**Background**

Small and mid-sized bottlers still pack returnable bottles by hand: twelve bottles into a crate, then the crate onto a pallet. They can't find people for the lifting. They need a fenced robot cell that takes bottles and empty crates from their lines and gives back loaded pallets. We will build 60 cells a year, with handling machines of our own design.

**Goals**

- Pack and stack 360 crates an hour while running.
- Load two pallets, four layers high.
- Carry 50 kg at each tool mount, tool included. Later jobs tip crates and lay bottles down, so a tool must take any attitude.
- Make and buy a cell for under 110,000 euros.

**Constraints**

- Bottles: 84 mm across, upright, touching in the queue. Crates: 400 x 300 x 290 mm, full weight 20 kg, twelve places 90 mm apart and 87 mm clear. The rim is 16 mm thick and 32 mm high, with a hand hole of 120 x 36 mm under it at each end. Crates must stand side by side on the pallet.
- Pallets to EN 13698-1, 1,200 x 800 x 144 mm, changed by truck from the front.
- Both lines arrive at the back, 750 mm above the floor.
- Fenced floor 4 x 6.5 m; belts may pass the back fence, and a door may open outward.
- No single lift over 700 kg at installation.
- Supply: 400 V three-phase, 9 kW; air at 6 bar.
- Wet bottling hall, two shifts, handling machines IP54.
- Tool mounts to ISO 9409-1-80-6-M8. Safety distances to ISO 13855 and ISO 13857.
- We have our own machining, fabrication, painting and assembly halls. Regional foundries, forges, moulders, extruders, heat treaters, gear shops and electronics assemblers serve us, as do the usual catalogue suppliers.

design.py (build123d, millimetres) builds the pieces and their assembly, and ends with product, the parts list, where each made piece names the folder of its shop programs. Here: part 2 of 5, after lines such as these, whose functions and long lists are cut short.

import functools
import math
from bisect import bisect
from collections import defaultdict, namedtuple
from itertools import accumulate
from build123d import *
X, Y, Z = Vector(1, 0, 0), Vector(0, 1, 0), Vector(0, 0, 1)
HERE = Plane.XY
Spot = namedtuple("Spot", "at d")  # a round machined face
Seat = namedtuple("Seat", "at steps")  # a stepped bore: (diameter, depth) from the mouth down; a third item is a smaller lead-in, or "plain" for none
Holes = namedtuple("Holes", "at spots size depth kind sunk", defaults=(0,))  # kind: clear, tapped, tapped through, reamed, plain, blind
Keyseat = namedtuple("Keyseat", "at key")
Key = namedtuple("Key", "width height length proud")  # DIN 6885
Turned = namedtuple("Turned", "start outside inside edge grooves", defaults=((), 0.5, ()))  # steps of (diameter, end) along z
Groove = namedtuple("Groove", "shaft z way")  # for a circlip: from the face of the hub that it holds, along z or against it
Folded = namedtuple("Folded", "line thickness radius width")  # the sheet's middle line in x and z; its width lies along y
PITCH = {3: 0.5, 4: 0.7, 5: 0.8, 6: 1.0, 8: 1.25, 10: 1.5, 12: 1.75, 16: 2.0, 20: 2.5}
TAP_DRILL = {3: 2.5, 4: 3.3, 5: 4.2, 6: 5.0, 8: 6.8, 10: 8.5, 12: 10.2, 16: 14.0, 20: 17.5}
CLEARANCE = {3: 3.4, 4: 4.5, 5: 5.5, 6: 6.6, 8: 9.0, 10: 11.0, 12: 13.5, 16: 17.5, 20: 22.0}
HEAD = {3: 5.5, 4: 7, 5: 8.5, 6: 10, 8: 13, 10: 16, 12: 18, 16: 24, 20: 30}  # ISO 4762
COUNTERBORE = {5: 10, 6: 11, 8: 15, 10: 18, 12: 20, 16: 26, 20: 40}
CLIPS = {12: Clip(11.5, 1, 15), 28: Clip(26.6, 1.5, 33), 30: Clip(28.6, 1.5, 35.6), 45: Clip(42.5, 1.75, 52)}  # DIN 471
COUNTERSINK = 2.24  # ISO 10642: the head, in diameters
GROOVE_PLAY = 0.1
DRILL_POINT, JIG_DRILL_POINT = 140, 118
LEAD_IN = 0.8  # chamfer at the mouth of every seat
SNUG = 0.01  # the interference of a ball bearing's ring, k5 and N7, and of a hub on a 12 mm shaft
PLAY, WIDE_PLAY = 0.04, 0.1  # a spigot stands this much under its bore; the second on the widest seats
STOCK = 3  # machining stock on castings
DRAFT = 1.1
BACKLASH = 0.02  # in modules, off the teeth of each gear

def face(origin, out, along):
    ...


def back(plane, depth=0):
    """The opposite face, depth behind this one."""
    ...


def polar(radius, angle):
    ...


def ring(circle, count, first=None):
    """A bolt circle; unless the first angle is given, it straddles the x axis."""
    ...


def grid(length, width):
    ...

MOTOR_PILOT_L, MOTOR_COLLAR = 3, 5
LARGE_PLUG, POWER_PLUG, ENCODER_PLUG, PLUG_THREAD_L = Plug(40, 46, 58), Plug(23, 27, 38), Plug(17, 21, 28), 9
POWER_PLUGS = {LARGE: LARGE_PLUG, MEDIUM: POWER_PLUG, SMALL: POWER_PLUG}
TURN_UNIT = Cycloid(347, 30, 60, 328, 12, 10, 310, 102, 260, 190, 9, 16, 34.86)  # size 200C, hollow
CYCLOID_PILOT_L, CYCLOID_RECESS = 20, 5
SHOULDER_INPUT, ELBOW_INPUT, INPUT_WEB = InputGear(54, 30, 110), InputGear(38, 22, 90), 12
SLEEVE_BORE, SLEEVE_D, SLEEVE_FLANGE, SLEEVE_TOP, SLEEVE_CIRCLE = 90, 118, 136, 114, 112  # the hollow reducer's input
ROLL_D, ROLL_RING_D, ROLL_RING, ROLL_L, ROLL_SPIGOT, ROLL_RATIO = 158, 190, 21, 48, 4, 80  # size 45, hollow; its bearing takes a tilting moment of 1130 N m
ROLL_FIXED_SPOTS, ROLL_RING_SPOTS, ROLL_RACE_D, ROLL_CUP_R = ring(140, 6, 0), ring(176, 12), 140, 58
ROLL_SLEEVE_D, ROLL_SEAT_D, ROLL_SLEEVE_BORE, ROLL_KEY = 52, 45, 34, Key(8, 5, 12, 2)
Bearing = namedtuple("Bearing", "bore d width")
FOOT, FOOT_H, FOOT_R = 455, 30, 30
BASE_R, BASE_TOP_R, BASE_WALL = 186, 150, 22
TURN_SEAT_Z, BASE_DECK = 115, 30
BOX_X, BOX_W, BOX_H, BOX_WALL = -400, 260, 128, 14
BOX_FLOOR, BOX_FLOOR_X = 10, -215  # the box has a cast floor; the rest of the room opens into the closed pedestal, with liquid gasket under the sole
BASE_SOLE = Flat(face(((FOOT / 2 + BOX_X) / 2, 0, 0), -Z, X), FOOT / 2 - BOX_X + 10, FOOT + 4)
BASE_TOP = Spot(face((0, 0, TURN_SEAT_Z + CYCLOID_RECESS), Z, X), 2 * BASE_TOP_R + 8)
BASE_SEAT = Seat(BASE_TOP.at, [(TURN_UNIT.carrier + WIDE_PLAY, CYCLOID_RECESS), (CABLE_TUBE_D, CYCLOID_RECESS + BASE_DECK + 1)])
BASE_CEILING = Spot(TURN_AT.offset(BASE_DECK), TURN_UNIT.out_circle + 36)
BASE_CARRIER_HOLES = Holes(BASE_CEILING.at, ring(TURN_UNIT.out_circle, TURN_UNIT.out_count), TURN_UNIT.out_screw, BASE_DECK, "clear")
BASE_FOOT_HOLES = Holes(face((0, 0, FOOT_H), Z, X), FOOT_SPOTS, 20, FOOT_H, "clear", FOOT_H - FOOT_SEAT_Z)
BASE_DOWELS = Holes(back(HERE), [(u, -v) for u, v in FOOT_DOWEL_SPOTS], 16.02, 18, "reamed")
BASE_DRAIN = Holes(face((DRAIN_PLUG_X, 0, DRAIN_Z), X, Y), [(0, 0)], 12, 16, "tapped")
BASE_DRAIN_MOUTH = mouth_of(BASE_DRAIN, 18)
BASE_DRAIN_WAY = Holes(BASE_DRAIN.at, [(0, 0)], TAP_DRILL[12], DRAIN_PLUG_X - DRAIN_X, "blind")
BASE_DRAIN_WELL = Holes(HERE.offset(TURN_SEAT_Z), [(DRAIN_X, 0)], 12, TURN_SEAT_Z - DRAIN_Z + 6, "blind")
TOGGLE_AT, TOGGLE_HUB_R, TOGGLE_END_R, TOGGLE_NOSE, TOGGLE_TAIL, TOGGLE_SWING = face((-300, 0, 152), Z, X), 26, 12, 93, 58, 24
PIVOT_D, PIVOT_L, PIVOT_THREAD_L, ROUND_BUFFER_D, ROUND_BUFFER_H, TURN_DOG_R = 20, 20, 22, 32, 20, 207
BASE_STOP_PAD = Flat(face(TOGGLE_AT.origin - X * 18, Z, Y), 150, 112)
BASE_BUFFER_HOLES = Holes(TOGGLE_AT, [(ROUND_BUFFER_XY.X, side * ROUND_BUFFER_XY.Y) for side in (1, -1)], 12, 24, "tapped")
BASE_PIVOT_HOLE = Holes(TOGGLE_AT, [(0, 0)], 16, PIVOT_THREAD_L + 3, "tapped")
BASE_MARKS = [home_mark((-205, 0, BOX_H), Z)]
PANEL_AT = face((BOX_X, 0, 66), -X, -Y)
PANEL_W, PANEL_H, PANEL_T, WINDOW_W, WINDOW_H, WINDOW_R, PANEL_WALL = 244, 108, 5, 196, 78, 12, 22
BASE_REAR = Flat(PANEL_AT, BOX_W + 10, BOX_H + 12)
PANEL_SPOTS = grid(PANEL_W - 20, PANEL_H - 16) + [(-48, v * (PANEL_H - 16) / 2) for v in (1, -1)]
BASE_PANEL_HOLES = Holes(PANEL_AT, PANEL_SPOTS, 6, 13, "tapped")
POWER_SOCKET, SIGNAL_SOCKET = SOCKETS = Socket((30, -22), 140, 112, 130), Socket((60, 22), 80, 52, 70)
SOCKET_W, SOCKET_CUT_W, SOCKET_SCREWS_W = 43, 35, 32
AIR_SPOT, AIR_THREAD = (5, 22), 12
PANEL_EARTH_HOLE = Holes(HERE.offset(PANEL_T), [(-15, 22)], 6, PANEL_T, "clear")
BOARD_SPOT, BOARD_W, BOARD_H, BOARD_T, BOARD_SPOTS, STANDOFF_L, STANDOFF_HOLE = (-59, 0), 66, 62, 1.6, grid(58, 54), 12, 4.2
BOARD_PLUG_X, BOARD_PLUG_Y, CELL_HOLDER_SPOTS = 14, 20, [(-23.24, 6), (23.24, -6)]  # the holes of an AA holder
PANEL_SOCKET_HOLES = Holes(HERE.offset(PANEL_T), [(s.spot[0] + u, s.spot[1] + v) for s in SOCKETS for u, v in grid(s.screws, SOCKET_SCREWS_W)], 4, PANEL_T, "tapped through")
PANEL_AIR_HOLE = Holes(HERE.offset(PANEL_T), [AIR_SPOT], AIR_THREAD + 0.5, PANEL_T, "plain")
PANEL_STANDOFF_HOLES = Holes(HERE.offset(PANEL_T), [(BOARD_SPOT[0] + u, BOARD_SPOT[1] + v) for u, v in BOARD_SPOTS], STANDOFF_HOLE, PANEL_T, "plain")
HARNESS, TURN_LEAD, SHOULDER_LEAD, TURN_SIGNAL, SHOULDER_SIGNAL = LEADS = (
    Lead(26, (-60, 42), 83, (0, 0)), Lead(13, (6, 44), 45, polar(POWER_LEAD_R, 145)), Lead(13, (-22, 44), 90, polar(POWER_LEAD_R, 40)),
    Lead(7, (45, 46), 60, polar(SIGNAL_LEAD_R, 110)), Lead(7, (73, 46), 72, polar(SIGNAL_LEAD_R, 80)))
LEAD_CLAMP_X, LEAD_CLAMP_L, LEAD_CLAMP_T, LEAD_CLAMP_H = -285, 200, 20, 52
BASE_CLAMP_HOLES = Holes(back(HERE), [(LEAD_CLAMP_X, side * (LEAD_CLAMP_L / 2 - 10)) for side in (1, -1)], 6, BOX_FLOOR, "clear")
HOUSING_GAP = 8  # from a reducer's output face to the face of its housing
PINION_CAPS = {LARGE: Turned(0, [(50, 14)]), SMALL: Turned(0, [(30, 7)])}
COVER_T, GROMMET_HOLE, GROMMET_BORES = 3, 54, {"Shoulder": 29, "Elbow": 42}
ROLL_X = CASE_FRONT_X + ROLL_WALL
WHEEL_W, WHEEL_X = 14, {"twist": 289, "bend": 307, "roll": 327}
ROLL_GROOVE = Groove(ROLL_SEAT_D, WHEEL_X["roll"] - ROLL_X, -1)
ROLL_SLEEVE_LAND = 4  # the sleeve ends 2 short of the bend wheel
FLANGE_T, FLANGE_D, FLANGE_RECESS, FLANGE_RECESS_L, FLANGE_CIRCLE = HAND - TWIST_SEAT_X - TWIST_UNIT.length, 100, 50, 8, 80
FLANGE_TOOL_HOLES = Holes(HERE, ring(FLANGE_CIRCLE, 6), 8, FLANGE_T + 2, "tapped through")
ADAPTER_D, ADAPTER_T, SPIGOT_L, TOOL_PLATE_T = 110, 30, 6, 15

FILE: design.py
TOOL_SEAT = Seat(back(HERE), [(FLANGE_RECESS, TOOL_PLATE_T + 0.5)])
TOOL_HOLES = Holes(back(HERE), FLANGE_TOOL_HOLES.spots, 8, TOOL_PLATE_T, "clear")
CRATE_L, CRATE_W, CRATE_H, CRATE_WALL, RIM_T, RIM_H, HAND_HOLE_W, HAND_HOLE_H = 400, 300, 290, 6, 16, 32, 120, 36
GRIPPER_W, GRIPPER_L, TOOL_PLATE_R = 140, 420, 10
# Guided cylinders, bore 40: they stand on z = 0, and their end plate pushes from y = 0 along y
CYLINDER_W, CYLINDER_H, END_PLATE_T, CYLINDER_FRONT = 120, 54, 10, -13
CYLINDER_SPOTS, END_PLATE_SPOTS, CYLINDER_RODS = grid(64, 44), grid(56, 28), [(-43, 20), (0, 16), (43, 20)]
END_PLATE_AT = face((0, 0, CYLINDER_H / 2), Y, X)
Guided = namedtuple("Guided", "piece stroke length")
JAW_CYLINDER, STATION_CYLINDER = Guided("Cylinder", 25, 69), Guided("Station cylinder", 50, 94)
PORT_THREAD, PORT_L, CHECK_VALVE_L = 10, 6, 26


def cylinder_threads(size):
    return [(u, CYLINDER_FRONT - size.length / 2 + v) for u, v in CYLINDER_SPOTS]


def cylinder_ports(size):
    """The rear and the front one."""
    return [face((CYLINDER_W / 2, CYLINDER_FRONT - behind, CYLINDER_H / 2), X, Y) for behind in (size.length - 12, 12)]


# The jaws come down inside the crate, 9 clear of each end, and spread until their claws' notches squeeze the rim, 2 before the end of the stroke.
# The claws' tips stay within the hand holes, so crates are set down side by side
JAW_Y, JAW_T, JAW_W, JAW_H, RIM_DROP = 139, 8, CYLINDER_W - 2, CYLINDER_H - 4, 66  # RIM_DROP: from the plate's underside to the crate's top
CLAW_T, CLAW_X, CLAW_BACK, CLAW_TIP, CLAW_TOOTH, CLAW_PLAY = 12, 44, 14, 28, 30, 0.25
JAW_HOLES = Holes(HERE.offset(JAW_T), END_PLATE_SPOTS, 8, JAW_T, "clear")
GRIPPER_CYLINDER_HOLES = Holes(back(HERE), [(u, side * (JAW_Y + v)) for side in (1, -1) for u, v in cylinder_threads(JAW_CYLINDER)], 8, TOOL_PLATE_T, "clear", 9)
VALVE_L, VALVE_W, VALVE_H, VALVE_EAR, VALVE_SPOTS, VALVE_Y = 90, 70, 60, 5, [(-58, 0), (58, 0)], 190
GRIPPER_VALVE_HOLES = Holes(face((0, -VALVE_Y, 0), -Z, X), VALVE_SPOTS, 6, TOOL_PLATE_T, "tapped through")
HUB_PLATE, STRUT_T, STRUT_W, STRUT_DROP, STRUT_ANGLES = 140, 5, 40, 195, (45, 135, 225, 315)
STRUT = Folded([(58, STRUT_T / 2), (105, STRUT_T / 2), (195, STRUT_DROP - STRUT_T / 2), (240, STRUT_DROP - STRUT_T / 2)], STRUT_T, 8, STRUT_W)
STRUT_HUB_HOLES = Holes(HERE.offset(STRUT_T), [(74, -11), (74, 11)], 6, STRUT_T, "clear")
STRUT_FRAME_HOLES = Holes(back(HERE, STRUT_T - STRUT_DROP), [(226, -11), (226, 11)], 6, STRUT_T, "clear")
STRUT_DOWEL = Holes(HERE.offset(STRUT_DROP), [(213, 0)], 6.02, STRUT_T + 4, "reamed")


def at_struts(holes):
    return [tuple(Vector(spot).rotate(Axis.Z, angle))[:2] for angle in STRUT_ANGLES for spot in holes.spots]


HUB_STRUT_HOLES = Holes(back(HERE), at_struts(STRUT_HUB_HOLES), 6, TOOL_PLATE_T, "tapped through")
FRAME, FRAME_T, FRAME_R, BOTTLE_PITCH, FRAME_WINDOW = 380, 10, 16, 90, (70, 52)
FRAME_WINDOWS = [(u * BOTTLE_PITCH, v * BOTTLE_PITCH) for u in (-1.5, -0.5, 0.5, 1.5) for v in (-1, 0, 1)]
FRAME_STRUT_HOLES = Holes(back(HERE), at_struts(STRUT_FRAME_HOLES), 6, FRAME_T, "tapped through")
FRAME_VALVE_HOLES = Holes(face((FRAME / 2 - 16, 0, 0), -Z, Y), VALVE_SPOTS, 6, FRAME_T, "tapped through")
FRAME_DOWELS = Holes(back(HERE), at_struts(STRUT_DOWEL)[::2], 6, FRAME_T, "reamed")
# Each row of tulips hangs on a slide. The rows close up to the pitch of the queued bottles, and open to the crate's on the way
BOTTLE_D, ROWS, ROW_SPOTS = 84, (-1.5, -0.5, 0.5, 1.5), [(u * BOTTLE_PITCH, 0) for u in (-1, 0, 1)]
SLIDE_L, SLIDE_W, SLIDE_H, SLIDE_TABLE_T, SLIDE_STROKE, SLIDE_TONGUE, SLIDE_SPOTS = 104, 50, 22, 12, 10, 26, grid(80, 20)
ROW_BAR_L, ROW_BAR_W, ROW_BAR_T = 2 * BOTTLE_PITCH + 36, 36, 6
ROW_BAR_HOLES = Holes(HERE.offset(ROW_BAR_T), [(u * BOTTLE_PITCH, 0) for u in (-0.5, 0.5)], 8, ROW_BAR_T, "clear")
ROW_STEM_HOLES = Holes(back(HERE), ROW_SPOTS, 10, ROW_BAR_T, "clear")
FRAME_SLIDE_HOLES = Holes(back(HERE), [(u, row * BOTTLE_PITCH + v) for row in ROWS for u, v in SLIDE_SPOTS], 6, FRAME_T, "clear")
STEM_D, STEM_L, CUP_D, CUP_L = 22, 202, 62, 95

# ---------------------------------------------------------------- conveyors; the frame lies on the floor under the drive shaft
CONVEYORS = {"crate": (-340, 1050), "bottle": (-960, 2100)}
BELT_Z, BELT_T, BELT_W, DRUM_D, DRUM_CENTRES = 750, 5, 400, 100, 2180
DRUM_Z, SIDE_X, SIDE_T, SIDE_H, SIDE_END, BED_T, BED_GAP, NIP_GUARD_L = BELT_Z - BELT_T - DRUM_D / 2, BELT_W / 2 + 15, 5, 140, 110, 3, 60, 300
JOURNAL_D, DRUM_BORE, BEARING_FLANGE, BEARING_FLANGE_T, BEARING_SPOTS, DRUM_KEY = 35, 40, 117, 15, grid(92, 92), Key(10, 8, 50, 3)  # UCF 207
DRUM_SHAFT, TAIL_SHAFT = (Turned(-SIDE_X - 50, [(JOURNAL_D, 1 - SIDE_X), (DRUM_BORE, SIDE_X - 1), (JOURNAL_D, SIDE_X + end)]) for end in (95, 50))
DRUM_L, DRUM_CROWN, EDGE_STRIP_W, EDGE_STRIP_T = BELT_W + 6, 0.4, 10, BELT_T  # the crowned drums track the belt, which runs 5 clear of the strip on each side of the bed
INSERT_D, INSERT_L = 52, 43
INSERT_SCREWS_AT = [face((*polar(JOURNAL_D / 2 + 8, a), INSERT_L - 5), polar(1, a), Z) for a in (90, 210)]
DRUM_KEYSEATS = [Keyseat(face((JOURNAL_D / 2, 0, SIDE_X + 62), X, Z), DRUM_KEY)]
BEARING_HOLES = Holes(HERE.offset(BEARING_FLANGE_T), BEARING_SPOTS, 12, BEARING_FLANGE_T, "clear")
# A screw in each take-up block pushes a tail bearing along its slots and stretches the belt
TAKE_UP, TAKE_UP_BLOCK, TAKE_UP_W, TAKE_UP_SCREW_L, TAKE_UP_Y = 20, 20, 30, 50, DRUM_CENTRES - 75
TAKE_UP_HOLE = Holes(face((-TAKE_UP_BLOCK / 2, 0, 9), -X, Y), [(0, 0)], 10, TAKE_UP_BLOCK, "tapped through")
BRACKET_YS, RAIL_D, RAIL_X, RAIL_Z, RAIL_L, LEG_YS = (230, 430, 1400, 1900), 12, CRATE_W / 2 + 8, BELT_Z + 100, 2200, (330, 1760)
BRACKET_FOOT_T, STOP_SPOTS = 8, [(-88, 32), (-88, 55)]
RAIL_RISE, RAIL_REACH = RAIL_Z - DRUM_Z, RAIL_X - SIDE_X - SIDE_T
RAIL_CLAMP_HOLE = Holes(face((0, RAIL_RISE + 12, RAIL_REACH + 14), Y, X), [(0, 0)], 6, 11, "clear")
SENSOR_YS, SENSOR_Z = {"crate": (130, 1080), "bottle": (430,)}, BELT_Z + 22
# The crate is filled 860 inside the fence (ISO 13857). A finger stops it on the running belt, and a pad presses it against the datum plate.
FILL_Y, FINGER_T, FINGER_Y, PAD_L, PAD_W, PAD_T, DATUM_L, DATUM_T = 1220, 5, 60, 200, 60, 15, 240, 8
STATION_YS, STATION_X, STATION_T = {1: FILL_Y - CRATE_L / 2 - FINGER_Y, -1: FILL_Y}, SIDE_X + SIDE_T + CYLINDER_FRONT, 6  # the cylinders, by their side of the belt
STATION_Z = DRUM_Z + SIDE_H / 2 + DATUM_T
STATION_BRACKET = Folded([(STATION_T / 2, -22), (STATION_T / 2, STATION_Z - DRUM_Z - STATION_T / 2), (90, STATION_Z - DRUM_Z - STATION_T / 2)], STATION_T, 2 * STATION_T, CYLINDER_W)
STATION_FOOT_HOLES = Holes(face((STATION_T, 0, 0), X, Y), [(-40, 0), (40, 0)], 8, STATION_T, "clear")
STATION_TOP_HOLES = Holes(back(HERE.offset(STATION_Z - DRUM_Z), STATION_T), [(CYLINDER_FRONT - v, u) for u, v in cylinder_threads(STATION_CYLINDER)], 8, STATION_T, "clear")
FINGER = Folded([(-42, FINGER_T / 2), (FINGER_Y - FINGER_T / 2, FINGER_T / 2), (FINGER_Y - FINGER_T / 2, 47)], FINGER_T, FINGER_T, JAW_H)
FINGER_HOLES = Holes(HERE.offset(FINGER_T), END_PLATE_SPOTS, 8, FINGER_T, "clear")
PAD_HOLES = Holes(HERE.offset(PAD_T), END_PLATE_SPOTS, 8, PAD_T, "clear", 9)
STATION_VALVE_HOLES = Holes(face((680, 0, VALVE_EAR), Z, X), VALVE_SPOTS, 6, VALVE_EAR, "clear")
# A light curtain watches the crate hatch and lets only a crate's outline pass. It stands 852 before the filled crate, so it resolves 14 mm (ISO 13855: 800 for a stop in 0.5 s). A portal of the lane guide fills the bottle hatch but for slots under 120
HATCH_CURTAIN_SPOT, HATCH_CURTAIN_H, PORTAL_YS = (DRUM_CENTRES + 92, 45), 300, (FILL_Y + 40, BRACKET_YS[3])
SIDE_SPOTS = [(y, 0) for y in BRACKET_YS + SENSOR_YS["crate"]] + STOP_SPOTS + [(y + u, 0) for y in STATION_YS.values() for u, _ in STATION_FOOT_HOLES.spots] + [HATCH_CURTAIN_SPOT]
LEG, LEG_WALL, LEG_R, FOOT_PLATE_L, FOOT_PLATE_W, FOOT_PLATE_T, TIE, TIE_Z = 40, 3, 5, 110, 60, 6, 30, 250
LEG_X, LEG_L, TIE_L = SIDE_X + SIDE_T + LEG / 2, DRUM_Z + 30 - FOOT_PLATE_T, 2 * (SIDE_X + SIDE_T)
FOOT_PLATE_HOLE = Holes(HERE.offset(FOOT_PLATE_T), [(FOOT_PLATE_L / 2 - 20, 0)], 12, FOOT_PLATE_T, "clear")
END_STOP_T, END_STOP_W, END_STOP_X = 4, 110, SIDE_X + SIDE_T + 0.4
END_STOP = Folded([(-END_STOP_X - END_STOP_T / 2, 46), (-END_STOP_X - END_STOP_T / 2, END_STOP_T / 2), (END_STOP_X + END_STOP_T / 2, END_STOP_T / 2), (END_STOP_X + END_STOP_T / 2, 46)], END_STOP_T, END_STOP_T, END_STOP_W)
END_STOP_AT = face((0, -SIDE_END - 10, DRUM_Z + 65), Y, X)
END_STOP_HOLES = [Holes(face((side * (END_STOP_X + END_STOP_T), 0, 0), X * side, Z), [(y + SIDE_END + 10, side * (z - 65)) for y, z in STOP_SPOTS], 8, END_STOP_T, "clear") for side in (1, -1)]
STOP_FACE_Y = END_STOP_AT.origin.Y + END_STOP_T
LANE_Z, LANE_SPOTS = BELT_Z + 30, [(-BOTTLE_PITCH, 38), (BOTTLE_PITCH, 38)]
END_STOP_LANE_HOLES = Holes(back(HERE), LANE_SPOTS, 8, END_STOP_T, "clear")
LANE_FRONT = face((0, STOP_FACE_Y, END_STOP_AT.origin.Z), -Y, X)
CRATE_Y = 1940  # a crate on its way in

# ---------------------------------------------------------------- pallet places and fence
PALLET_L, PALLET_W, PALLET_H, BOARD_THICK, PALLETS = 1200, 800, 144, 22, [(-325, 682), (680, 550)]  # EN 13698-1; the middle of the far edge
ANGLE, ANGLE_T, PALLET_GAP, GUIDE_L, PALLET_STOP_L, PALLET_STOP_X = 80, 6, 10, 1250, 200, 215
FENCE_H, POST, POST_FOOT, POST_FOOT_T, PANEL_TUBE, MESH_PITCH, MESH_WIRE, FENCE_GAP, HATCH_Z, SILL_Z = 2200, 50, 120, 6, 20, 40, 2.5, 150, 1100, 600
POST_ANCHOR_HOLES = Holes(HERE.offset(POST_FOOT_T), grid(84, 84), 12, POST_FOOT_T, "clear")
FENCE_LEFT, FENCE_RIGHT, FENCE_BACK = -1685, 1545, 3330
FENCE_FRONT = -2340  # the light curtain: 1690 from the pallets and 1200 from the arm's furthest reach; ISO 13855 asks 930 for a stop in 0.5 s
LEFT_POSTS, RIGHT_POSTS, BACK_POSTS = (FENCE_FRONT, -790, 260, 1310, 2010, FENCE_BACK), (FENCE_FRONT, -820, 230, 1780, FENCE_BACK), (FENCE_LEFT, -635, 585, 1285, FENCE_RIGHT)
HINGE_POST, LATCH_POST, TOWER_POST = ((FENCE_LEFT, y) for y in LEFT_POSTS[2:5])
# The gate opens outward until it meets its post.
GATE_PIVOT, GATE_PIN, GATE_PIN_L, GATE_TOP, GATE_SWING, TONGUE_Z, TONGUE_BACK = 41, 12, 30, FENCE_H - 50, 104, 1170, 55  # TONGUE_BACK: from the latch post's middle
GATE_SPAN = LATCH_POST[1] - HINGE_POST[1] - GATE_PIVOT
LINTEL, TOWER_D, TOWER_STEM, TOWER_LAMP = 60, 70, 170, 60
TRAY_Y, TRAY_W, TRAY_H, TRAY_T, DUCT_W = 3150, 60, 30, 1.5, 40
PANEL_HEIGHTS = {"Fence": (FENCE_GAP, FENCE_H), "Hatch": (HATCH_Z, FENCE_H), "Flank": (FENCE_GAP, HATCH_Z), "Sill": (FENCE_GAP, SILL_Z)}
# What stops and restarts the cell: its posts with the way it faces on each, the height of its foot, and its size. The light curtain is bolted on, the others are clipped
PostUnit = namedtuple("PostUnit", "posts z depth width height knob head", defaults=(0, 0))
CURTAIN_Z, CURTAIN_H, EAR_L, EAR_T, CLIP_T, CLIP_H = 200, 1800, 32, 6, 3, 40
POST_UNITS = {"Light curtain sender": PostUnit({(FENCE_LEFT, FENCE_FRONT): 0}, CURTAIN_Z, 40, 34, CURTAIN_H), "Light curtain receiver": PostUnit({(FENCE_RIGHT, FENCE_FRONT): 180}, CURTAIN_Z, 40, 34, CURTAIN_H),
              "Gate switch": PostUnit({LATCH_POST: 0}, 1000, 40, 40, 190, head=40), "Reset button": PostUnit({(FENCE_LEFT, FENCE_FRONT): 180}, 1300, 55, 56, 70, 30),
              "Stop button": PostUnit({LATCH_POST: 180, (FENCE_RIGHT, FENCE_FRONT): 0, (BACK_POSTS[1], FENCE_BACK): 90}, 1300, 55, 56, 70, 40)}
CURTAIN_HOLES = Holes(face((POST / 2 + EAR_T, 0, 0), X, Z), [(-EAR_L / 2, 0), (CURTAIN_H + EAR_L / 2, 0)], 6, EAR_T + POST, "clear")
TOWER_HOLES = Holes(HERE.offset(6), [(0, -17), (0, 17)], 5, 6, "clear")


# ================================================================ features
def outline(points, at=HERE):
    """A polygon; a third number rounds that corner."""
    with BuildSketch(at) as sketch:
        Polygon(*[p[:2] for p in points], align=None)
        for u, v, radius in (p for p in points if len(p) > 2 and p[2]):
            fillet(sketch.vertices().sort_by_distance((u, v, 0))[0], radius)
    return sketch.sketch


def round_about(circles, at=HERE):
    """The taut outline round circles (x, y, radius), listed anticlockwise."""
    normals = [math.degrees(math.atan2(b[1] - a[1], b[0] - a[0]) - math.acos((a[2] - b[2]) / math.dist(a[:2], b[:2]))) for a, b in zip(circles, circles[1:] + circles[:1])]
    on = lambda c, angle: Vector(c[:2]) + Vector(polar(c[2], angle))
    with BuildSketch(at) as sketch:
        with BuildLine():
            for k, c in enumerate(circles):
                start, end = normals[k - 1], normals[k]
                ThreePointArc(on(c, start), on(c, start + (end - start) % 360 / 2), on(c, end))
                Line(on(c, end), on(circles[(k + 1) % len(circles)], end))
        make_face()
    return sketch.sketch


def disc(d, at=HERE, spots=((0, 0),)):
    with BuildSketch(at) as sketch:
        with Locations(*spots):
            Circle(d / 2)
    return sketch.sketch


def oblong(length, width, radius=0, at=HERE, spots=((0, 0),)):
    with BuildSketch(at) as sketch:
        with Locations(*spots):
            RectangleRounded(length, width, radius) if radius else Rectangle(length, width)
    return sketch.sketch


def spin(points, at=HERE, mode=Mode.ADD):
    """Revolves an outline of (radius, height) about the plane's z."""
    revolve(outline(points, Plane(at.origin, at.x_dir, -at.y_dir)), Axis(at.origin, at.z_dir), mode=mode)


def sleeve(bore, d, start, end, at=HERE, mode=Mode.ADD):
    spin([(bore / 2, start), (d / 2, start), (d / 2, end), (bore / 2, end)], at, mode)


def push(sketch, amount, way=Z, mode=Mode.ADD):
    extrude(sketch, amount, dir=way, mode=mode)


def drafted(sketch, up, down, way):
    """A cast body on both sides of its parting plane."""
    for amount, side in ((up, way), (down, -way)):
        if amount:
            flat = sketch.face()
            extrude(flat if flat.normal_at().dot(side) > 0 else -flat, amount, taper=DRAFT)


def roof(low, high, at, reach=400):
    """Trims the body to low..high along the plane's x, with draft away from the parting, which is the plane's y = 0."""
    lean = reach * math.tan(math.radians(DRAFT))
    extrude(outline([(low, 0), (low + lean, -reach), (high - lean, -reach), (high, 0), (high - lean, reach), (low + lean, reach)], at), 2 * reach, both=True, mode=Mode.INTERSECT)


def machine_face(*faces):
    for f in faces:
        push(disc(f.d, f.at) if isinstance(f, Spot) else oblong(f.length, f.width, 0, f.at), 4 * STOCK, f.at.z_dir, Mode.SUBTRACT)


def lead_in(step):
    return LEAD_IN if len(step) == 2 else 0 if step[2] == "plain" else step[2]


def bore(*seats):
    for seat in seats:
        points, top = [(0, 0)], 0
        for step in seat.steps:
            (d, depth), lead = step[:2], lead_in(step)
            points += [(d / 2 + lead, -top)] * bool(lead) + [(d / 2, -top - lead), (d / 2, -depth)]
            top = depth
        spin(points + [(0, -top)], seat.at, Mode.SUBTRACT)


def drill_size(holes):
    return {"clear": CLEARANCE, "tapped": TAP_DRILL, "tapped through": TAP_DRILL}.get(holes.kind, {}).get(holes.size, holes.size)


def drill_depth(holes):
    """To the end of the drill's full diameter: three pitches past a blind thread."""
    return holes.depth + {"tapped": 3 * PITCH.get(holes.size, 0), "reamed": 1, "plain": 0.5, "blind": 0}.get(holes.kind, STOCK)


def drill(*patterns):
    """Threads stand at their major diameter."""
    for holes in patterns:
        r, end = drill_size(holes) / 2, drill_depth(holes)
        mouth = holes.size / 2 if "tapped" in holes.kind else r
        points = [(0, STOCK), (COUNTERBORE[holes.size] / 2, STOCK), (COUNTERBORE[holes.size] / 2, -holes.sunk), (mouth, -holes.sunk)] if holes.sunk else [(0, 0), (mouth, 0)]
        if holes.kind == "tapped":
            points += [(mouth, -holes.depth), (r, -holes.depth), (r, -end), (0, -end - r / math.tan(math.radians(DRILL_POINT / 2)))]
        else:
            points += [(mouth, -end), (0, -end - r / math.tan(math.radians({"reamed": DRILL_POINT, "blind": JIG_DRILL_POINT}.get(holes.kind, 180) / 2)))]
        with BuildPart(mode=Mode.PRIVATE) as cutter:
            spin(points)
        add([holes.at.location * Pos(*spot) * cutter.part.solid() for spot in holes.spots], mode=Mode.SUBTRACT)


def chamfered(start, steps, edge, side):
    """(radius, z) along steps, with every sharp corner broken; side is 1 outside and -1 in a bore."""
    points, sizes = [], [None, *(d for d, _ in steps), None]
    for k, (d, end) in enumerate(steps):
        for z, way, beside in ((start, 1, sizes[k]), (end, -1, sizes[k + 2])):
            c = edge if beside is None else min(edge, round(side * (d - beside) / 2, 3))
            points += [(d / 2 - side * c, z), (d / 2, z + way * c)][::way] if c > 0 else [(d / 2, z)]
        start = end
    return [p for p, q in zip(points, [None, *points]) if q is None or math.dist(p, q) > 0.002]


def turn(piece):
    inside = chamfered(piece.start, piece.inside, piece.edge, -1) if piece.inside else [(0, piece.start), (0, piece.outside[-1][1])]
    spin(chamfered(piece.start, piece.outside, piece.edge, 1) + inside[::-1])
    for groove in piece.grooves:
        sleeve(CLIPS[groove.shaft].groove, groove.shaft + 1, *groove_span(groove), mode=Mode.SUBTRACT)


def groove_span(groove):
    return sorted((groove.z, groove.z + groove.way * (CLIPS[groove.shaft].width + GROOVE_PLAY)))


def key_slot(key, at):
    with BuildSketch(at) as sketch:
        SlotOverall(key.length, key.width)
    return sketch.sketch


def keyseats(seats):
    for at, key in seats:
        push(key_slot(key, at.offset(1)), key.height - key.proud + 1, -at.z_dir, Mode.SUBTRACT)


def fitted_key(key, shaft, z):
    push(key_slot(key, face((shaft / 2 + key.proud, 0, z), X, Z)), key.height, -X)


def keyway_top(key, bore_d):
    return round(bore_d / 2 + key.proud + 0.3, 1)


def keyway(key, bore_d, start, end):
    top = keyway_top(key, bore_d)
    push(oblong(top, key.width, 0, HERE.offset(start), [(top / 2, 0)]), end - start, Z, Mode.SUBTRACT)


def tooth_gap(module, teeth, backlash):
    """One flank of an involute gap, from root to tip, as (radius, angle from the gap's middle); 20 degrees."""
    pitch, pressure = module * teeth / 2, math.radians(20)
    base, root = pitch * math.cos(pressure), pitch - 1.25 * module
    involute = lambda r: math.tan(a := math.acos(min(base / r, 1))) - a
    half = lambda r: math.degrees((math.pi * module / 4 + backlash / 2) / pitch - involute(pitch) + involute(r))
    low, high = max(base, root), pitch + module + 0.3
    return [(root, half(low))] * (root < low) + [(r, half(r)) for r in (low, (3 * low + 2 * high) / 5, high)]


def cut_teeth(gear):
    """Spur teeth; the first stands on the x axis."""
    flank = tooth_gap(gear.module, gear.teeth, BACKLASH * gear.module)
    with BuildSketch(HERE.offset(gear.start)) as gaps:
        with BuildSketch(mode=Mode.PRIVATE) as gap:
            with BuildLine():
                left, right = [polar(r, a) for r, a in flank], [polar(r, -a) for r, a in flank]
                ThreePointArc(*left[-3:])
                ThreePointArc(*right[-3:])
                Line(left[-1], right[-1])
                Polyline(*left[-3::-1], *right[:-2])
            make_face()
        with PolarLocations(0, gear.teeth, 180 / gear.teeth):
            add(gap.sketch)
    push(gaps.sketch, gear.end - gear.start, Z, Mode.SUBTRACT)


def fold(sheet):
    """Bent sheet of one thickness."""
    line = [Vector(p) for p in sheet.line]
    ways = [(b - a).normalized() for a, b in zip(line, line[1:])]
    sides = []
    for side in (1, -1):
        points = []
        for p, before, after in zip(line, ways[:1] + ways, ways + ways[-1:]):
            across = Vector(-before.Y - after.Y, before.X + after.X) / (1 + before.dot(after))
            left_turn = before.cross(after).Z
            corner = p + across * side * sheet.thickness / 2
            points.append((corner.X, corner.Y, 0 if abs(left_turn) < 1e-9 else sheet.radius + sheet.thickness * (left_turn * side < 0)))
        sides += points[::side]
    extrude(outline(sides, Plane.XZ), sheet.width / 2, both=True)


# ================================================================ lofted bodies
def section(x, y0, y1, z0, z1, n, mid, slope, side):
    """The outline across X at x: y0 to y1 wide at height mid, z0 to z1 high. n: 2 an ellipse, 3 full, 6 nearly square; (above, below) if they differ. Both halves lean in from mid by slope, the draft."""
    y, half, edges = (y0 + y1) / 2, (y1 - y0) / 2, []
    for high, power in zip((z1 - mid, z0 - mid), n if isinstance(n, tuple) else (n, n)):
        if abs(high) < 1e-6:
            edges.append(Edge.make_line((x, y1, mid), (x, y0, mid)))
            continue
        lean = min(slope * abs(high), 0.6 * half)
        turns = [k * math.pi / 400 for k in range(401)]
        rise = [abs(math.sin(t)) ** (2 / power) if 0 < k < 400 else 0 for k, t in enumerate(turns)]
        fine = [Vector(x, y + (half - lean * r) * math.copysign(abs(math.cos(t)) ** (2 / power), math.cos(t)), mid + high * r) for t, r in zip(turns, rise)]
        run = [0, *accumulate((b - a).length for a, b in zip(fine, fine[1:]))]
        spots = [(bisect(run, s := run[-1] * k / 12) - 1, s) for k in range(1, 12)]
        points = [fine[0], *(fine[i] + (fine[i + 1] - fine[i]) * ((s - run[i]) / (run[i + 1] - run[i])) for i, s in spots), fine[-1]]
        ways = [Vector(0, -lean, way * high).normalized() * (run[-1] / 12) for way in (1, -1)]
        edges.append(Edge.make_spline(points, ways, parameters=list(range(13)), scale=False))
    return Wire([edges[side < 0], Edge.make_line((x, y0, mid), (x, y1, mid))] if side else edges)


def rounded(s, depth, how):
    """Rows that close the end s over depth: a "dome", a barrel about "y" or "z" (which narrows at its tip, for draft), or "flat" with an edge of that radius."""
    x, y0, y1, z0, z1, n, mid = s
    y, out = (y0 + y1) / 2, []
    for f in (0.12, 0.2, 0.3, 0.4, 0.5, 0.6, 0.7, 0.8, 0.87, 0.93, 0.97, 0.99, 1):
        fy, fz = {"dome": (f, f), "y": (1, f), "z": (f, 1 - (1 - f) ** 4 * 1.3), "flat": (1, 1)}[how]
        edge = abs(depth) * (1 - f) * (how == "flat")
        out.append((x + depth * (1 - math.sqrt(1 - f * f)), y + (y0 - y) * fy + edge, y + (y1 - y) * fy - edge, mid + (z0 - mid) * fz + edge, mid + (z1 - mid) * fz - edge, n, mid))
    return out


def even(rows):
    """Rows at even steps, on curves that pass through the given ones and never overshoot them: a loft through uneven sections bulges."""
    flat = [(*r[:5], *(r[5] if isinstance(r[5], tuple) else (r[5], r[5])), r[6]) for r in rows]
    steps = [math.hypot(b[0] - a[0], max(abs(v - u) for u, v in zip(a[1:5], b[1:5]))) for a, b in zip(flat, flat[1:])]
    rates = [[(v - u) / h for u, v in zip(a, b)] for a, b, h in zip(flat, flat[1:], steps)]
    slopes = [rates[0], *([2 * p * q / (p + q) if p * q > 0 else 0 for p, q in zip(a, b)] for a, b in zip(rates, rates[1:])), rates[-1]]
    out, count = [], min(max(round(sum(steps) / 15), 20), 40)
    for i in range(count):
        s, k = i * sum(steps) / (count - 1), 0
        while k < len(steps) - 1 and s > steps[k]:
            s, k = s - steps[k], k + 1
        t, h = s / steps[k], steps[k]
        r = [(1 + 2 * t) * (1 - t) ** 2 * a + t * (1 - t) ** 2 * h * p + t * t * (3 - 2 * t) * b + t * t * (t - 1) * h * q for a, b, p, q in zip(flat[k], flat[k + 1], slopes[k], slopes[k + 1])]
        out.append((*r[:5], (r[5], r[6]), r[7]))
    return out

def laid(rows, wall, start, end, past):
    rows = [(*r[:5], r[5] if len(r) > 5 else 2.5, r[6] if len(r) > 6 else (r[3] + r[4]) / 2) for r in rows]
    if wall:
        slope = lambda k, i: (rows[min(k + 1, len(rows) - 1)][i] - rows[max(k - 1, 0)][i]) / (rows[min(k + 1, len(rows) - 1)][0] - rows[max(k - 1, 0)][0])
        rows = [(r[0], *(r[i] + wall * math.hypot(1, slope(k, i)) * (1 if i % 2 else -1) for i in range(1, 5)), *r[5:]) for k, r in enumerate(rows)]
    for way, how in ((1, start), (-1, end)):
        first, rest = (rows[0], rows[1:]) if way > 0 else (rows[-1], rows[-2::-1])
        first = (first[0] + way * (wall if how else -past * bool(wall)), *first[1:])
        rows = ((rounded(first, way * max(how[0] - wall, 1), how[1]) if how else [first]) + rest)[::way]
    return even(rows)


def body(rows, wall=0.0, start=None, end=None, side=0, past=1.0, draft=1.5, at=Plane.XY):
    """A smooth solid along X through rows (x, y0, y1, z0, z1, n, mid); n and mid may be left off; mid = z0 (a flat bottom) is for solid bodies with square or dome ends only.
    start, end: (depth, "dome", "y", "z" or "flat") closes that end inside the first or last x, round or with an edge radius, and the next row lies further in than depth; None cuts it square and leaves it open.
    With wall: the room inside, which runs past an open end. side: 1 or -1 gives only what lies above or below mid; a room then reaches 1 past it, so that a half shell is the one less the other. at: where X, Y and Z lie."""
    rows = [(*r[:6], r[6] - side * bool(wall)) for r in laid(rows, wall, start, end, past)]
    near = [(rows[max(k - 1, 0)], rows[min(k + 1, len(rows) - 1)]) for k in range(len(rows))]
    steep = [min(math.hypot(1, max(abs(b[1] - a[1]), abs(b[2] - a[2])) / (b[0] - a[0])), 4) for a, b in near]
    return Solid.make_loft([at * section(*r, math.tan(math.radians(draft)) * s, side) for r, s in zip(rows, steep)])


# ================================================================ standard parts
SOCKET_KEY = {3: 2.5, 4: 3, 5: 4, 6: 5, 8: 6, 10: 8, 12: 10, 16: 14, 20: 17}


@functools.cache
def make_screw(size, length):
    """ISO 4762, class 12.9"""
    r, head, tip = size / 2, HEAD[size] / 2, min(0.12 * size, 0.6)
    with BuildPart() as screw:
        spin([(0, -length), (r - tip, -length), (r, tip - length), (r, 0), (head, 0), (head, 0.9 * size), (head - 0.1 * size, size), (0, size)])
        with BuildSketch(HERE.offset(size)):
            RegularPolygon(SOCKET_KEY[size] / 2, 6, major_radius=False)
        extrude(amount=-0.55 * size, mode=Mode.SUBTRACT)
    return screw.part


def hex_socket(across, top, depth):
    with BuildSketch(HERE.offset(top)) as sketch:
        RegularPolygon(across / 2, 6, major_radius=False)
    push(sketch.sketch, depth, -Z, Mode.SUBTRACT)


def make_countersunk_screw(size, length):
    """ISO 10642, class 10.9"""
    r, head, tip = size / 2, COUNTERSINK * size / 2, size / 10
    with BuildPart() as screw:
        spin([(0, -length), (r - tip, -length), (r, tip - length), (r, r - head), (head, 0), (0, 0)])
        hex_socket(2 * size / 3, 0, 0.44 * size)
    return screw.part


def make_pivot_screw():
    """ISO 7379"""
    r, thread, top = (PIVOT_D - 2 * PLAY) / 2, BASE_PIVOT_HOLE.size / 2, PIVOT_L + 0.25
    with BuildPart() as screw:
        spin([(0, -PIVOT_THREAD_L), (thread, -PIVOT_THREAD_L), (thread, 0), (r, 0), (r, top), (15, top), (15, top + 14, 1), (0, top + 14)])
        hex_socket(10, top + 14, 8)
    return screw.part


def make_ring(bore_d, d, width):
    """A washer, seal, standoff, sleeve or the ring of a unit."""
    with BuildPart() as piece:
        sleeve(bore_d, d, 0, width)
    return piece.part


def make_race(bearing, part):
    middle, ball = (bearing.bore + bearing.d) / 4, 0.28 * (bearing.d - bearing.bore)
    bore_d, d = (bearing.bore, 2 * middle - 0.6 * ball) if part == "inner" else (2 * middle + 0.6 * ball, bearing.d)
    with BuildPart() as race:
        if part != "balls":
            turn(Turned(0, [(d, bearing.width)], [(bore_d, bearing.width)], 0.2))
        with Locations((0, 0, bearing.width / 2)):
            Torus(middle, ball / 2 - 0.02 * (part == "balls"), mode=Mode.ADD if part == "balls" else Mode.SUBTRACT)
    return race.part


def make_lip_seal(seal):
    """DIN 3760 A"""
    r, outer, wall = seal.bore / 2, seal.d / 2, (seal.d - seal.bore) / 10
    with BuildPart() as piece:
        spin([(outer, 0), (outer, seal.width), (outer - wall, seal.width), (outer - wall, 2), (r + 1.5 * wall, 2), (r + 1.5 * wall, seal.width - 1), (r, seal.width - 1), (r, seal.width - 2), (r + 0.75 * wall, 0)])
    return piece.part


def make_dowel(d, length):
    with BuildPart() as dowel:
        turn(Turned(0, [(d, length)], (), d / 10))
    return dowel.part


def make_key(key):
    with BuildPart() as piece:
        push(key_slot(key, HERE.offset(key.proud)), key.height, -Z)
    return piece.part


def make_circlip(clip):
    """DIN 472."""
    with BuildPart() as piece:
        sleeve(clip.d, clip.groove, 0, clip.width)
        push(oblong(clip.d / 2, clip.d / 4, 0, HERE, [(clip.groove / 2, 0)]), clip.width, Z, Mode.SUBTRACT)
    return piece.part


def make_shaft_clip(shaft):
    """DIN 471."""
    clip = CLIPS[shaft]
    with BuildPart() as piece:
        sleeve(clip.groove, clip.d, 0, clip.width)
        push(oblong(clip.d / 2, 0.2 * shaft, 0, HERE, [(-clip.d / 2, 0)]), clip.width, Z, Mode.SUBTRACT)
    return piece.part


def make_set_screw(size=8):
    """ISO 4026, as long as it is wide"""
    r = size / 2
    with BuildPart() as plug:
        spin([(0, -size), (r - 0.6, -size), (r, 0.6 - size), (r, 0), (0, 0)])
        hex_socket(r, 0, 0.39 * size)
    return plug.part


def make_cable_clamp(cable, height, stud, stud_l):
    """A swivelling ring on a post; the cable runs along x."""
    with BuildPart() as clamp:
        spin([(0, -stud_l), (stud / 2, -stud_l), (stud / 2, 0), (7, 0), (7, height - cable / 2 - 2), (0, height - cable / 2 - 2)])
        sleeve(cable + 0.2, cable + 10, -9, 9, face((0, 0, height), X, Y))
    return clamp.part


def make_nipple():
    """DIN 71412 A, M8"""
    with BuildPart() as nipple:
        spin([(0, -6), (4, -6), (4, 0), (2.4, 0), (2.4, 7), (3.2, 8.5), (2.2, 11), (0, 11)])
        with BuildSketch():
            RegularPolygon(4.5, 6, major_radius=False)
        extrude(amount=4)
    return nipple.part


def make_grommet(bore_d):
    r, lip = GROMMET_HOLE / 2, GROMMET_HOLE / 2 + 2.5
    with BuildPart() as grommet:
        spin([(bore_d / 2, -3), (r, -3), (lip - 1, 0), (r, 0), (r, COVER_T), (lip + 3, COVER_T), (lip + 1, COVER_T + 5), (bore_d / 2, COVER_T + 5)])
    return grommet.part


def make_gland(insert):
    """It closes the head above the cable tube, or the tube's foot, and grips the five cables, which are laid in through slits."""
    with BuildPart() as gland:
        turn(insert)
        for lead in LEADS:
            push(disc(lead.d, HERE.offset(insert.start), [lead.spot]), insert.outside[-1][1] - insert.start, Z, Mode.SUBTRACT)
    return gland.part


def make_lead_clamp():
    """Two rubber-lined bars that squeeze the cables between them."""
    rear = face((LEAD_CLAMP_X - LEAD_CLAMP_T / 2, 0, 0), X, Y)
    with BuildPart() as clamp:
        push(oblong(LEAD_CLAMP_L, LEAD_CLAMP_H, 3, rear, [(0, BOX_FLOOR + LEAD_CLAMP_H / 2)]), LEAD_CLAMP_T, X)
        for lead in LEADS:
            push(disc(lead.d, rear, [lead.start]), LEAD_CLAMP_T, X, Mode.SUBTRACT)
        push(disc(BASE_CLAMP_HOLES.size, HERE.offset(BOX_FLOOR), BASE_CLAMP_HOLES.spots), 18, Z, Mode.SUBTRACT)
    return clamp.part


# ================================================================ servo motors: the flange is z = 0, the shaft points to +z, the sockets lie towards +y
def motor_section(motor, at):
    with BuildSketch(at) as sketch:
        Rectangle(motor.square - 2, motor.square - 2)
        with Locations(*ring(motor.circle + motor.screw, 4)):
            Circle(1.7 * motor.screw, mode=Mode.SUBTRACT)
        Circle(motor.circle / 2, mode=Mode.INTERSECT)
    return sketch.sketch


def motor_bearing(motor):
    return Bearing(motor.shaft + 6, motor.shaft * 2 + 6, round(motor.square / 10))


def sockets(motor):
    """Where the power and the encoder plug stand."""
    return face((0, (motor.square + POWER_PLUGS[motor].d + 3) / 2, -motor.stator + 8), -Z, X), face((0, motor.cap_d / 4, -motor.stator - motor.brake - motor.cap), -Z, X)


def motor_holes(motor):
    return Holes(back(HERE, motor.flange), ring(motor.circle, 4), motor.screw, motor.flange, "clear")


def make_stator(motor):
    bearing, (power, _), plug = motor_bearing(motor), sockets(motor), POWER_PLUGS[motor]
    with BuildPart() as stator:
        with BuildSketch():
            Rectangle(motor.square, motor.square)
            Circle(motor.circle / 2 + motor.screw + 1, mode=Mode.INTERSECT)
        extrude(amount=-motor.flange)
        push(disc(motor.pilot), MOTOR_PILOT_L)
        push(motor_section(motor, HERE.offset(-motor.flange)), motor.stator - motor.flange, -Z)
        push(oblong(plug.d + 13, plug.d + 9, 4, power, [(0, 2)]), 44, Z)  # terminal box
        push(disc(plug.thread, power), PLUG_THREAD_L, -Z)
        sleeve(0, bearing.bore + 2, -motor.stator, MOTOR_PILOT_L, mode=Mode.SUBTRACT)
        sleeve(0, bearing.d, -motor.stator + 3, -3, mode=Mode.SUBTRACT)
        sleeve(0, 0.6 * motor.square + 1, -motor.stator + 3 + bearing.width, -3 - bearing.width, mode=Mode.SUBTRACT)
        drill(motor_holes(motor)._replace(depth=motor.flange - STOCK))
    return stator.part


def make_rotor(motor):
    bearing = motor_bearing(motor)
    with BuildPart() as rotor:
        turn(Turned(-motor.stator - motor.brake - 16, [(12, -motor.stator - motor.brake + 8), (bearing.bore - 0.06, -motor.stator + 3.2 + bearing.width), (bearing.bore + 6, -motor.stator + 8 + bearing.width),
                                                      (0.6 * motor.square, -8 - bearing.width), (bearing.bore + 6, -3.2 - bearing.width), (bearing.bore - 0.06, MOTOR_COLLAR), (motor.shaft, motor.shaft_l)]))
        sleeve(0, 0.55 * motor.square, -motor.stator - 14, -motor.stator - 8)  # brake disc
        fitted_key(motor.key, motor.shaft, motor.shaft_l - motor.key.length / 2 - 2)
        sleeve(0, motor.end_screw, motor.shaft_l - end_thread(motor), motor.shaft_l, mode=Mode.SUBTRACT)
    return rotor.part


def end_thread(motor):
    return 2 * motor.end_screw + 6


def make_brake(motor):
    with BuildPart() as brake:
        push(motor_section(motor, HERE.offset(-motor.stator)), motor.brake, -Z)
        chamfer(brake.faces().sort_by(Axis.Z)[0].edges(), 2)
        sleeve(0, 0.55 * motor.square + 2, -motor.stator - 14.3, -motor.stator, mode=Mode.SUBTRACT)
        sleeve(0, motor_bearing(motor).bore + 2, -motor.stator - motor.brake, -motor.stator, mode=Mode.SUBTRACT)
    return brake.part


def make_encoder(motor):
    top, r = -motor.stator - motor.brake, motor.cap_d / 2
    with BuildPart() as encoder:
        spin([(6.5, top), (r, top), (r - 2, top - motor.cap, 5), (0, top - motor.cap), (0, top - 18), (6.5, top - 18)])
        push(disc(ENCODER_PLUG.thread, sockets(motor)[1]), PLUG_THREAD_L, -Z)
    return encoder.part


def make_plug(plug):
    """A keyed round plug with its coupling nut."""
    r = plug.d / 2
    with BuildPart() as piece:
        spin([(plug.thread / 2, 0), (r, 0), (r, 14), (r - 2, 15), (r - 2, plug.length - 8), (r - 4, plug.length), (0, plug.length), (0, PLUG_THREAD_L + 2), (plug.thread / 2, PLUG_THREAD_L + 2)])
    return piece.part


# ================================================================ cycloidal reducers: the output face is z = 0, the unit lies behind it
def case_holes(unit):
    return Holes(HERE.offset(-unit.front), ring(unit.circle, unit.count), unit.screw, unit.seat - unit.front, "clear")


def output_thread(unit):
    return 2 * unit.out_screw + 4


def main_bearing(unit):
    return Bearing(unit.carrier + 0.1, unit.carrier + 20, 14)


def make_cycloid_case(unit):
    pilot, race, end = unit.pilot / 2, main_bearing(unit).d / 2, -unit.length
    with BuildPart() as case:
        spin([(race, -HOUSING_GAP), (pilot - 1, -HOUSING_GAP), (pilot - 1, -unit.front), (unit.flange_d / 2, -unit.front), (unit.flange_d / 2, -unit.seat), (pilot, -unit.seat),
              (pilot, -unit.seat - CYCLOID_PILOT_L), (pilot - 5, -unit.seat - CYCLOID_PILOT_L), (pilot - 5, end), (race, end), (race, end + 18), (race - 15, end + 18), (race - 15, -36), (race, -36)])
        drill(case_holes(unit)._replace(depth=unit.seat - unit.front - STOCK))
    return case.part


def make_carrier(unit, hub, hub_span, pinion):
    """With the crankshafts and cycloid discs that it holds."""
    r, end = unit.carrier / 2, -unit.length
    with BuildPart() as carrier:
        spin([(pinion / 2, 0), (r - 0.5, 0), (r, -0.5), (r, -35.8), (r - 5.5, -35.8), (r - 5.5, end + 17.8), (r, end + 17.8), (r, end), (pinion / 2, end)])
        sleeve(0, hub, *hub_span, mode=Mode.SUBTRACT)
        push(disc(unit.out_screw, HERE, ring(unit.out_circle, unit.out_count)), output_thread(unit), -Z, Mode.SUBTRACT)
    return carrier.part


def make_input_gear(motor, gear):
    """It comes with its reducer, and stands on the motor's collar."""
    with BuildPart() as piece:
        turn(Turned(MOTOR_COLLAR, [(gear.hub, motor.shaft_l + 1 + INPUT_WEB), (gear.pinion, gear.reach)], [(motor.shaft, motor.shaft_l + 1), (CLEARANCE[motor.end_screw], gear.reach)]))
        keyway(motor.key, motor.shaft, MOTOR_COLLAR, motor.shaft_l)
    return piece.part


def make_centre_sleeve():
    with BuildPart() as piece:
        turn(Turned(-SLEEVE_TOP, [(SLEEVE_FLANGE, -TURN_UNIT.length - 0.2), (SLEEVE_D + 10, -70), (SLEEVE_D + 22, -50), (SLEEVE_D + 10, -8)], [(SLEEVE_BORE, -8)]))
        push(disc(8, HERE.offset(-SLEEVE_TOP), ring(SLEEVE_CIRCLE, 6)), 18, Z, Mode.SUBTRACT)
    return piece.part


# ================================================================ strain-wave reducers: the seating face is z = 0, the output lies towards +z
def wave_holes(unit):
    return Holes(HERE.offset(unit.flange), ring(unit.circle, unit.count), unit.screw, unit.flange, "clear")


def cross_roller(unit):
    return Bearing(unit.output + 0.1, unit.output + 16, unit.length - unit.flange - 5)


def make_circular_spline(unit):
    room, race, rear = unit.output / 2 - 4, cross_roller(unit).d / 2, -unit.pilot_l
    with BuildPart() as case:
        spin([(unit.input / 2 + 1.55, rear), (unit.pilot / 2, rear), (unit.pilot / 2, 0), (unit.flange_d / 2, 0), (unit.flange_d / 2, unit.flange), (unit.body / 2, unit.flange), (unit.body / 2, unit.length - 3),
              (race, unit.length - 3), (race, unit.flange + 2), (room, unit.flange + 2), (room, rear + 5), (unit.input / 2 + 1.55, rear + 5)])
        drill(wave_holes(unit)._replace(depth=unit.flange - STOCK))
    return case.part


def wave_thread(unit):
    return min(2 * unit.out_screw + 2, unit.length - unit.flange - 4)


def make_flexspline(unit):
    r, cup, mouth, hub = unit.output / 2, unit.output / 2 - 4.3, -unit.pilot_l + 5.2, unit.flange + 2.2
    with BuildPart() as output:
        spin([(0, unit.length), (r - 0.5, unit.length), (r, unit.length - 0.5), (r, hub), (cup, hub), (cup, mouth), (cup - 1.5, mouth), (cup - 1.5, hub), (0, hub)])
        push(disc(unit.out_screw, HERE.offset(unit.length), unit.out_spots), wave_thread(unit), -Z, Mode.SUBTRACT)
    return output.part


def input_groove(unit, mitre):
    return Groove(unit.input, mitre.toe - mitre.back - unit.pilot_l - 2, -1)


def make_wave_generator(unit, mitre):
    seat, rear = -unit.pilot_l - 2, -unit.pilot_l + 5.2
    with BuildPart() as generator:
        turn(Turned(seat - mitre.back / 2 - 1, [(unit.input + SNUG, seat), (unit.input + 3, rear), (unit.output - 11.8, rear + 12)], (), 0.3, [input_groove(unit, mitre)]))
        fitted_key(mitre.key, unit.input, seat - mitre.key.length / 2 - 1)
    return generator.part


def make_roll_spline():
    with BuildPart() as case:
        spin([(ROLL_SLEEVE_D / 2 + 0.05, 0), (ROLL_D / 2, 0), (ROLL_D / 2, 26), (ROLL_RACE_D / 2, 26), (ROLL_RACE_D / 2, 44), (ROLL_CUP_R, 44), (ROLL_CUP_R, 6), (ROLL_SLEEVE_D / 2 + 0.05, 6)])
        push(disc(8, HERE, ROLL_FIXED_SPOTS), 20, Z, Mode.SUBTRACT)
    return case.part


ROLL_RING_HOLES = Holes(back(HERE, ROLL_RING - ROLL_L), ROLL_RING_SPOTS, 6, ROLL_RING, "clear")


def make_roll_output():
    r, front, hole, cup = ROLL_D / 2, ROLL_L + ROLL_SPIGOT, ROLL_SLEEVE_D / 2 + 0.05, ROLL_CUP_R - 0.3
    with BuildPart() as output:
        spin([(r, ROLL_L - ROLL_RING), (ROLL_RING_D / 2, ROLL_L - ROLL_RING), (ROLL_RING_D / 2, ROLL_L), (r, ROLL_L), (r, front), (hole, front), (hole, 44.2), (cup - 1.5, 44.2), (cup - 1.5, 7), (cup, 7), (cup, 44.2), (r, 44.2)])
        drill(ROLL_RING_HOLES)
    return output.part


def make_roll_generator():
    wheel = WHEEL_X["roll"] - ROLL_X
    with BuildPart() as generator:
        turn(Turned(wheel - ROLL_SLEEVE_LAND, [(ROLL_SEAT_D, wheel + WHEEL_W), (ROLL_SLEEVE_D, 6.2), (2 * ROLL_CUP_R - 3.8, 20), (ROLL_SLEEVE_D, ROLL_L + ROLL_SPIGOT - 1)], [(ROLL_SLEEVE_BORE, ROLL_L + ROLL_SPIGOT - 1)], grooves=[ROLL_GROOVE]))
        fitted_key(ROLL_KEY, ROLL_SEAT_D, wheel + WHEEL_W / 2)
    return generator.part


def make_mitre(mitre):
    """A ground mitre gear from stock: its apex is the origin, its hub lies towards +z."""
    cone, m = mitre.module * mitre.teeth / math.sqrt(2), mitre.module
    at = lambda distance, height: ((distance + height * distance / cone) / math.sqrt(2), (distance - height * distance / cone) / math.sqrt(2))
    toe, heel = (at(cone - mitre.face, -2 * m)[0], mitre.toe), at(cone, -2.6 * m)
    with BuildPart() as gear:
        spin([(mitre.bore / 2, toe[1]), toe, at(cone - mitre.face, m), at(cone, m), heel, (mitre.hub / 2, heel[1]), (mitre.hub / 2, mitre.back - 1), (mitre.boss / 2, mitre.back - 1), (mitre.boss / 2, mitre.back), (mitre.bore / 2, mitre.back)])
        flank = [polar(r, a) for r, a in tooth_gap(m, mitre.teeth * math.sqrt(2), 0.3)]
        gap = [(u - cone, v) for u, v in flank] + [(u - cone, -v) for u, v in flank[::-1]]
        with BuildPart(mode=Mode.PRIVATE) as cutter:
            loft([outline([(u * f, v * f) for u, v in gap], face((X + Z) * f * cone / math.sqrt(2), X + Z, X - Z)) for f in (0.95 - mitre.face / cone, 1.05)], ruled=True)
        with PolarLocations(0, mitre.teeth, 180 / mitre.teeth):
            add(cutter.part, mode=Mode.SUBTRACT)
        keyway(mitre.key, mitre.bore, 0, mitre.back)
    return gear.part


# ================================================================ base
@functools.cache
def base_outside():
    top, half = TURN_SEAT_Z + CYCLOID_RECESS + STOCK, BOX_W / 2
    with BuildPart() as casting:
        drafted(oblong(FOOT, FOOT, FOOT_R, HERE.offset(-STOCK)), FOOT_H + STOCK, 0, Z)
        spin([(0, 0), (BASE_R + 12, 0), (BASE_R + 11, FOOT_H - 1), (BASE_R, FOOT_H + 8, 10), (BASE_R - 8, 92, 30), (BASE_TOP_R, top), (0, top)])
        with BuildPart(mode=Mode.PRIVATE) as box:
            drafted(outline([(BOX_X - 5.5, -half - 2, 6), (-BASE_TOP_R - 6, -half - 2, 6), (-BASE_TOP_R - 6, half + 2, 6), (BOX_X - 5.5, half + 2, 6)], HERE.offset(-STOCK)), BOX_H + STOCK, 0, Z)
            fillet(box.faces().sort_by(Axis.Z)[-1].edges(), 2)
        add(box.part)
        push(outline([(-BASE_TOP_R - 20, -half + 3), (-90, -half + 3), (-90, half - 3), (-BASE_TOP_R - 20, half - 3)]), TURN_SEAT_Z - 5)
        rise = TOGGLE_AT.origin.Z - BOX_H + 2
        drafted(oblong(BASE_STOP_PAD.length - 4, BASE_STOP_PAD.width - 4, 14, BASE_STOP_PAD.at.offset(-rise)), rise + STOCK, 0, Z)
    return casting.part


@functools.cache
def base_room():
    ceiling, half = TURN_SEAT_Z - BASE_DECK - STOCK, BOX_W / 2 - BOX_WALL
    with BuildPart() as room:
        spin([(0, -STOCK), (BASE_R - BASE_WALL + 2, -STOCK), (BASE_R - BASE_WALL - 6, ceiling, 20), (0, ceiling)])
        push(outline([(BOX_X + PANEL_WALL, BOX_FLOOR, 6), (BOX_FLOOR_X, BOX_FLOOR, 6), (BOX_FLOOR_X, -STOCK), (-100, -STOCK), (-100, ceiling - 4), (-165, ceiling - 4, 20),
                      (-215, BOX_H - BOX_WALL, 20), (BOX_X + PANEL_WALL, BOX_H - BOX_WALL, 6)], Plane.XZ.offset(half)), 2 * half, Y)
    return room.part


def make_base():
    with BuildPart() as base:
        add(base_outside())
        add(base_room(), mode=Mode.SUBTRACT)
        machine_face(BASE_SOLE, BASE_REAR, BASE_TOP, BASE_CEILING, BASE_STOP_PAD)
        bore(BASE_SEAT)
        push(oblong(WINDOW_W, WINDOW_H, WINDOW_R, PANEL_AT), PANEL_WALL + 2, X, Mode.SUBTRACT)
        drill(BASE_CARRIER_HOLES, BASE_FOOT_HOLES, BASE_PANEL_HOLES, BASE_DOWELS, BASE_CLAMP_HOLES, BASE_PIVOT_HOLE, BASE_BUFFER_HOLES, BASE_DRAIN_WELL, BASE_DRAIN_MOUTH, BASE_DRAIN, BASE_DRAIN_WAY, *BASE_MARKS)
    return base.part


def panel_outline():
    with BuildSketch() as sketch:
        RectangleRounded(PANEL_W, PANEL_H, 6)
        for socket in SOCKETS:
            with Locations(socket.spot):
                RectangleRounded(socket.cut, SOCKET_CUT_W, 2, mode=Mode.SUBTRACT)
        with Locations(*PANEL_SPOTS, *PANEL_EARTH_HOLE.spots):
            Circle(CLEARANCE[6] / 2, mode=Mode.SUBTRACT)
    return sketch.sketch


def make_panel():
    with BuildPart() as panel:
        push(panel_outline(), PANEL_T)
        drill(PANEL_SOCKET_HOLES, PANEL_AIR_HOLE, PANEL_STANDOFF_HOLES)
    return panel.part


def make_socket(size):
    """A bulkhead housing with its insert and locking lever."""
    with BuildPart() as socket:
        push(oblong(size.flange, SOCKET_W, 4), 4)
        push(oblong(size.cut + 6, SOCKET_W - 3, 6, HERE.offset(4)), 24)
        push(oblong(size.cut - 4, SOCKET_CUT_W - 2, 3), 18, -Z)
        push(oblong(size.cut - 2, 8, 3, HERE.offset(12), [(0, math.copysign(19, size.spot[1]))]), 22)
        push(disc(CLEARANCE[4], HERE, grid(size.screws, SOCKET_SCREWS_W)), 4, Z, Mode.SUBTRACT)
    return socket.part


def toggle_outline():
    return round_about([(TOGGLE_NOSE, 0, TOGGLE_END_R), (0, 0, TOGGLE_HUB_R), (-TOGGLE_TAIL, 0, TOGGLE_END_R), (0, 0, TOGGLE_HUB_R)])


def make_air_inlet():
    with BuildPart() as inlet:
        spin([(3, -PANEL_T - 16), (AIR_THREAD / 2, -PANEL_T - 16), (AIR_THREAD / 2, 0), (9, 0), (9, 6), (7, 6), (7, 22), (3, 22)])
    return inlet.part


def make_nut(size, across, height):
    with BuildPart() as nut:
        with BuildSketch():
            RegularPolygon(across / 2, 6, major_radius=False)
            Circle(size / 2, mode=Mode.SUBTRACT)
        extrude(amount=height)
    return nut.part


def make_board():
    with BuildPart() as board:
        with BuildSketch():
            Rectangle(BOARD_W, BOARD_H)
            with Locations(*BOARD_SPOTS):
                Circle(1.6, mode=Mode.SUBTRACT)
            with Locations(*CELL_HOLDER_SPOTS):
                Circle(1.32, mode=Mode.SUBTRACT)
        extrude(amount=BOARD_T)
    return board.part


def make_turned(piece, *holes, seats=()):
    with BuildPart() as part:
        turn(piece)
        keyseats(seats)
        drill(*holes)
    return part.part


def cap_hole(motor):
    thickness = PINION_CAPS[motor].outside[0][1]
    return Holes(HERE.offset(thickness), [(0, 0)], motor.end_screw, thickness, "clear")


def make_pinion_cap(motor):
    hole, head = cap_hole(motor), COUNTERSINK * motor.end_screw / 2
    with BuildPart() as cap:
        turn(PINION_CAPS[motor])
        drill(hole)
        spin([(0, 0), (head, 0), (0, -head)], hole.at, Mode.SUBTRACT)
    return cap.part


def make_gear(blank, teeth, key=None, holes=()):
    with BuildPart() as gear:
        turn(blank)
        cut_teeth(teeth)
        if key:
            keyway(key, blank.inside[0][0], blank.start, blank.outside[-1][1])
        drill(*holes)
    return gear.part
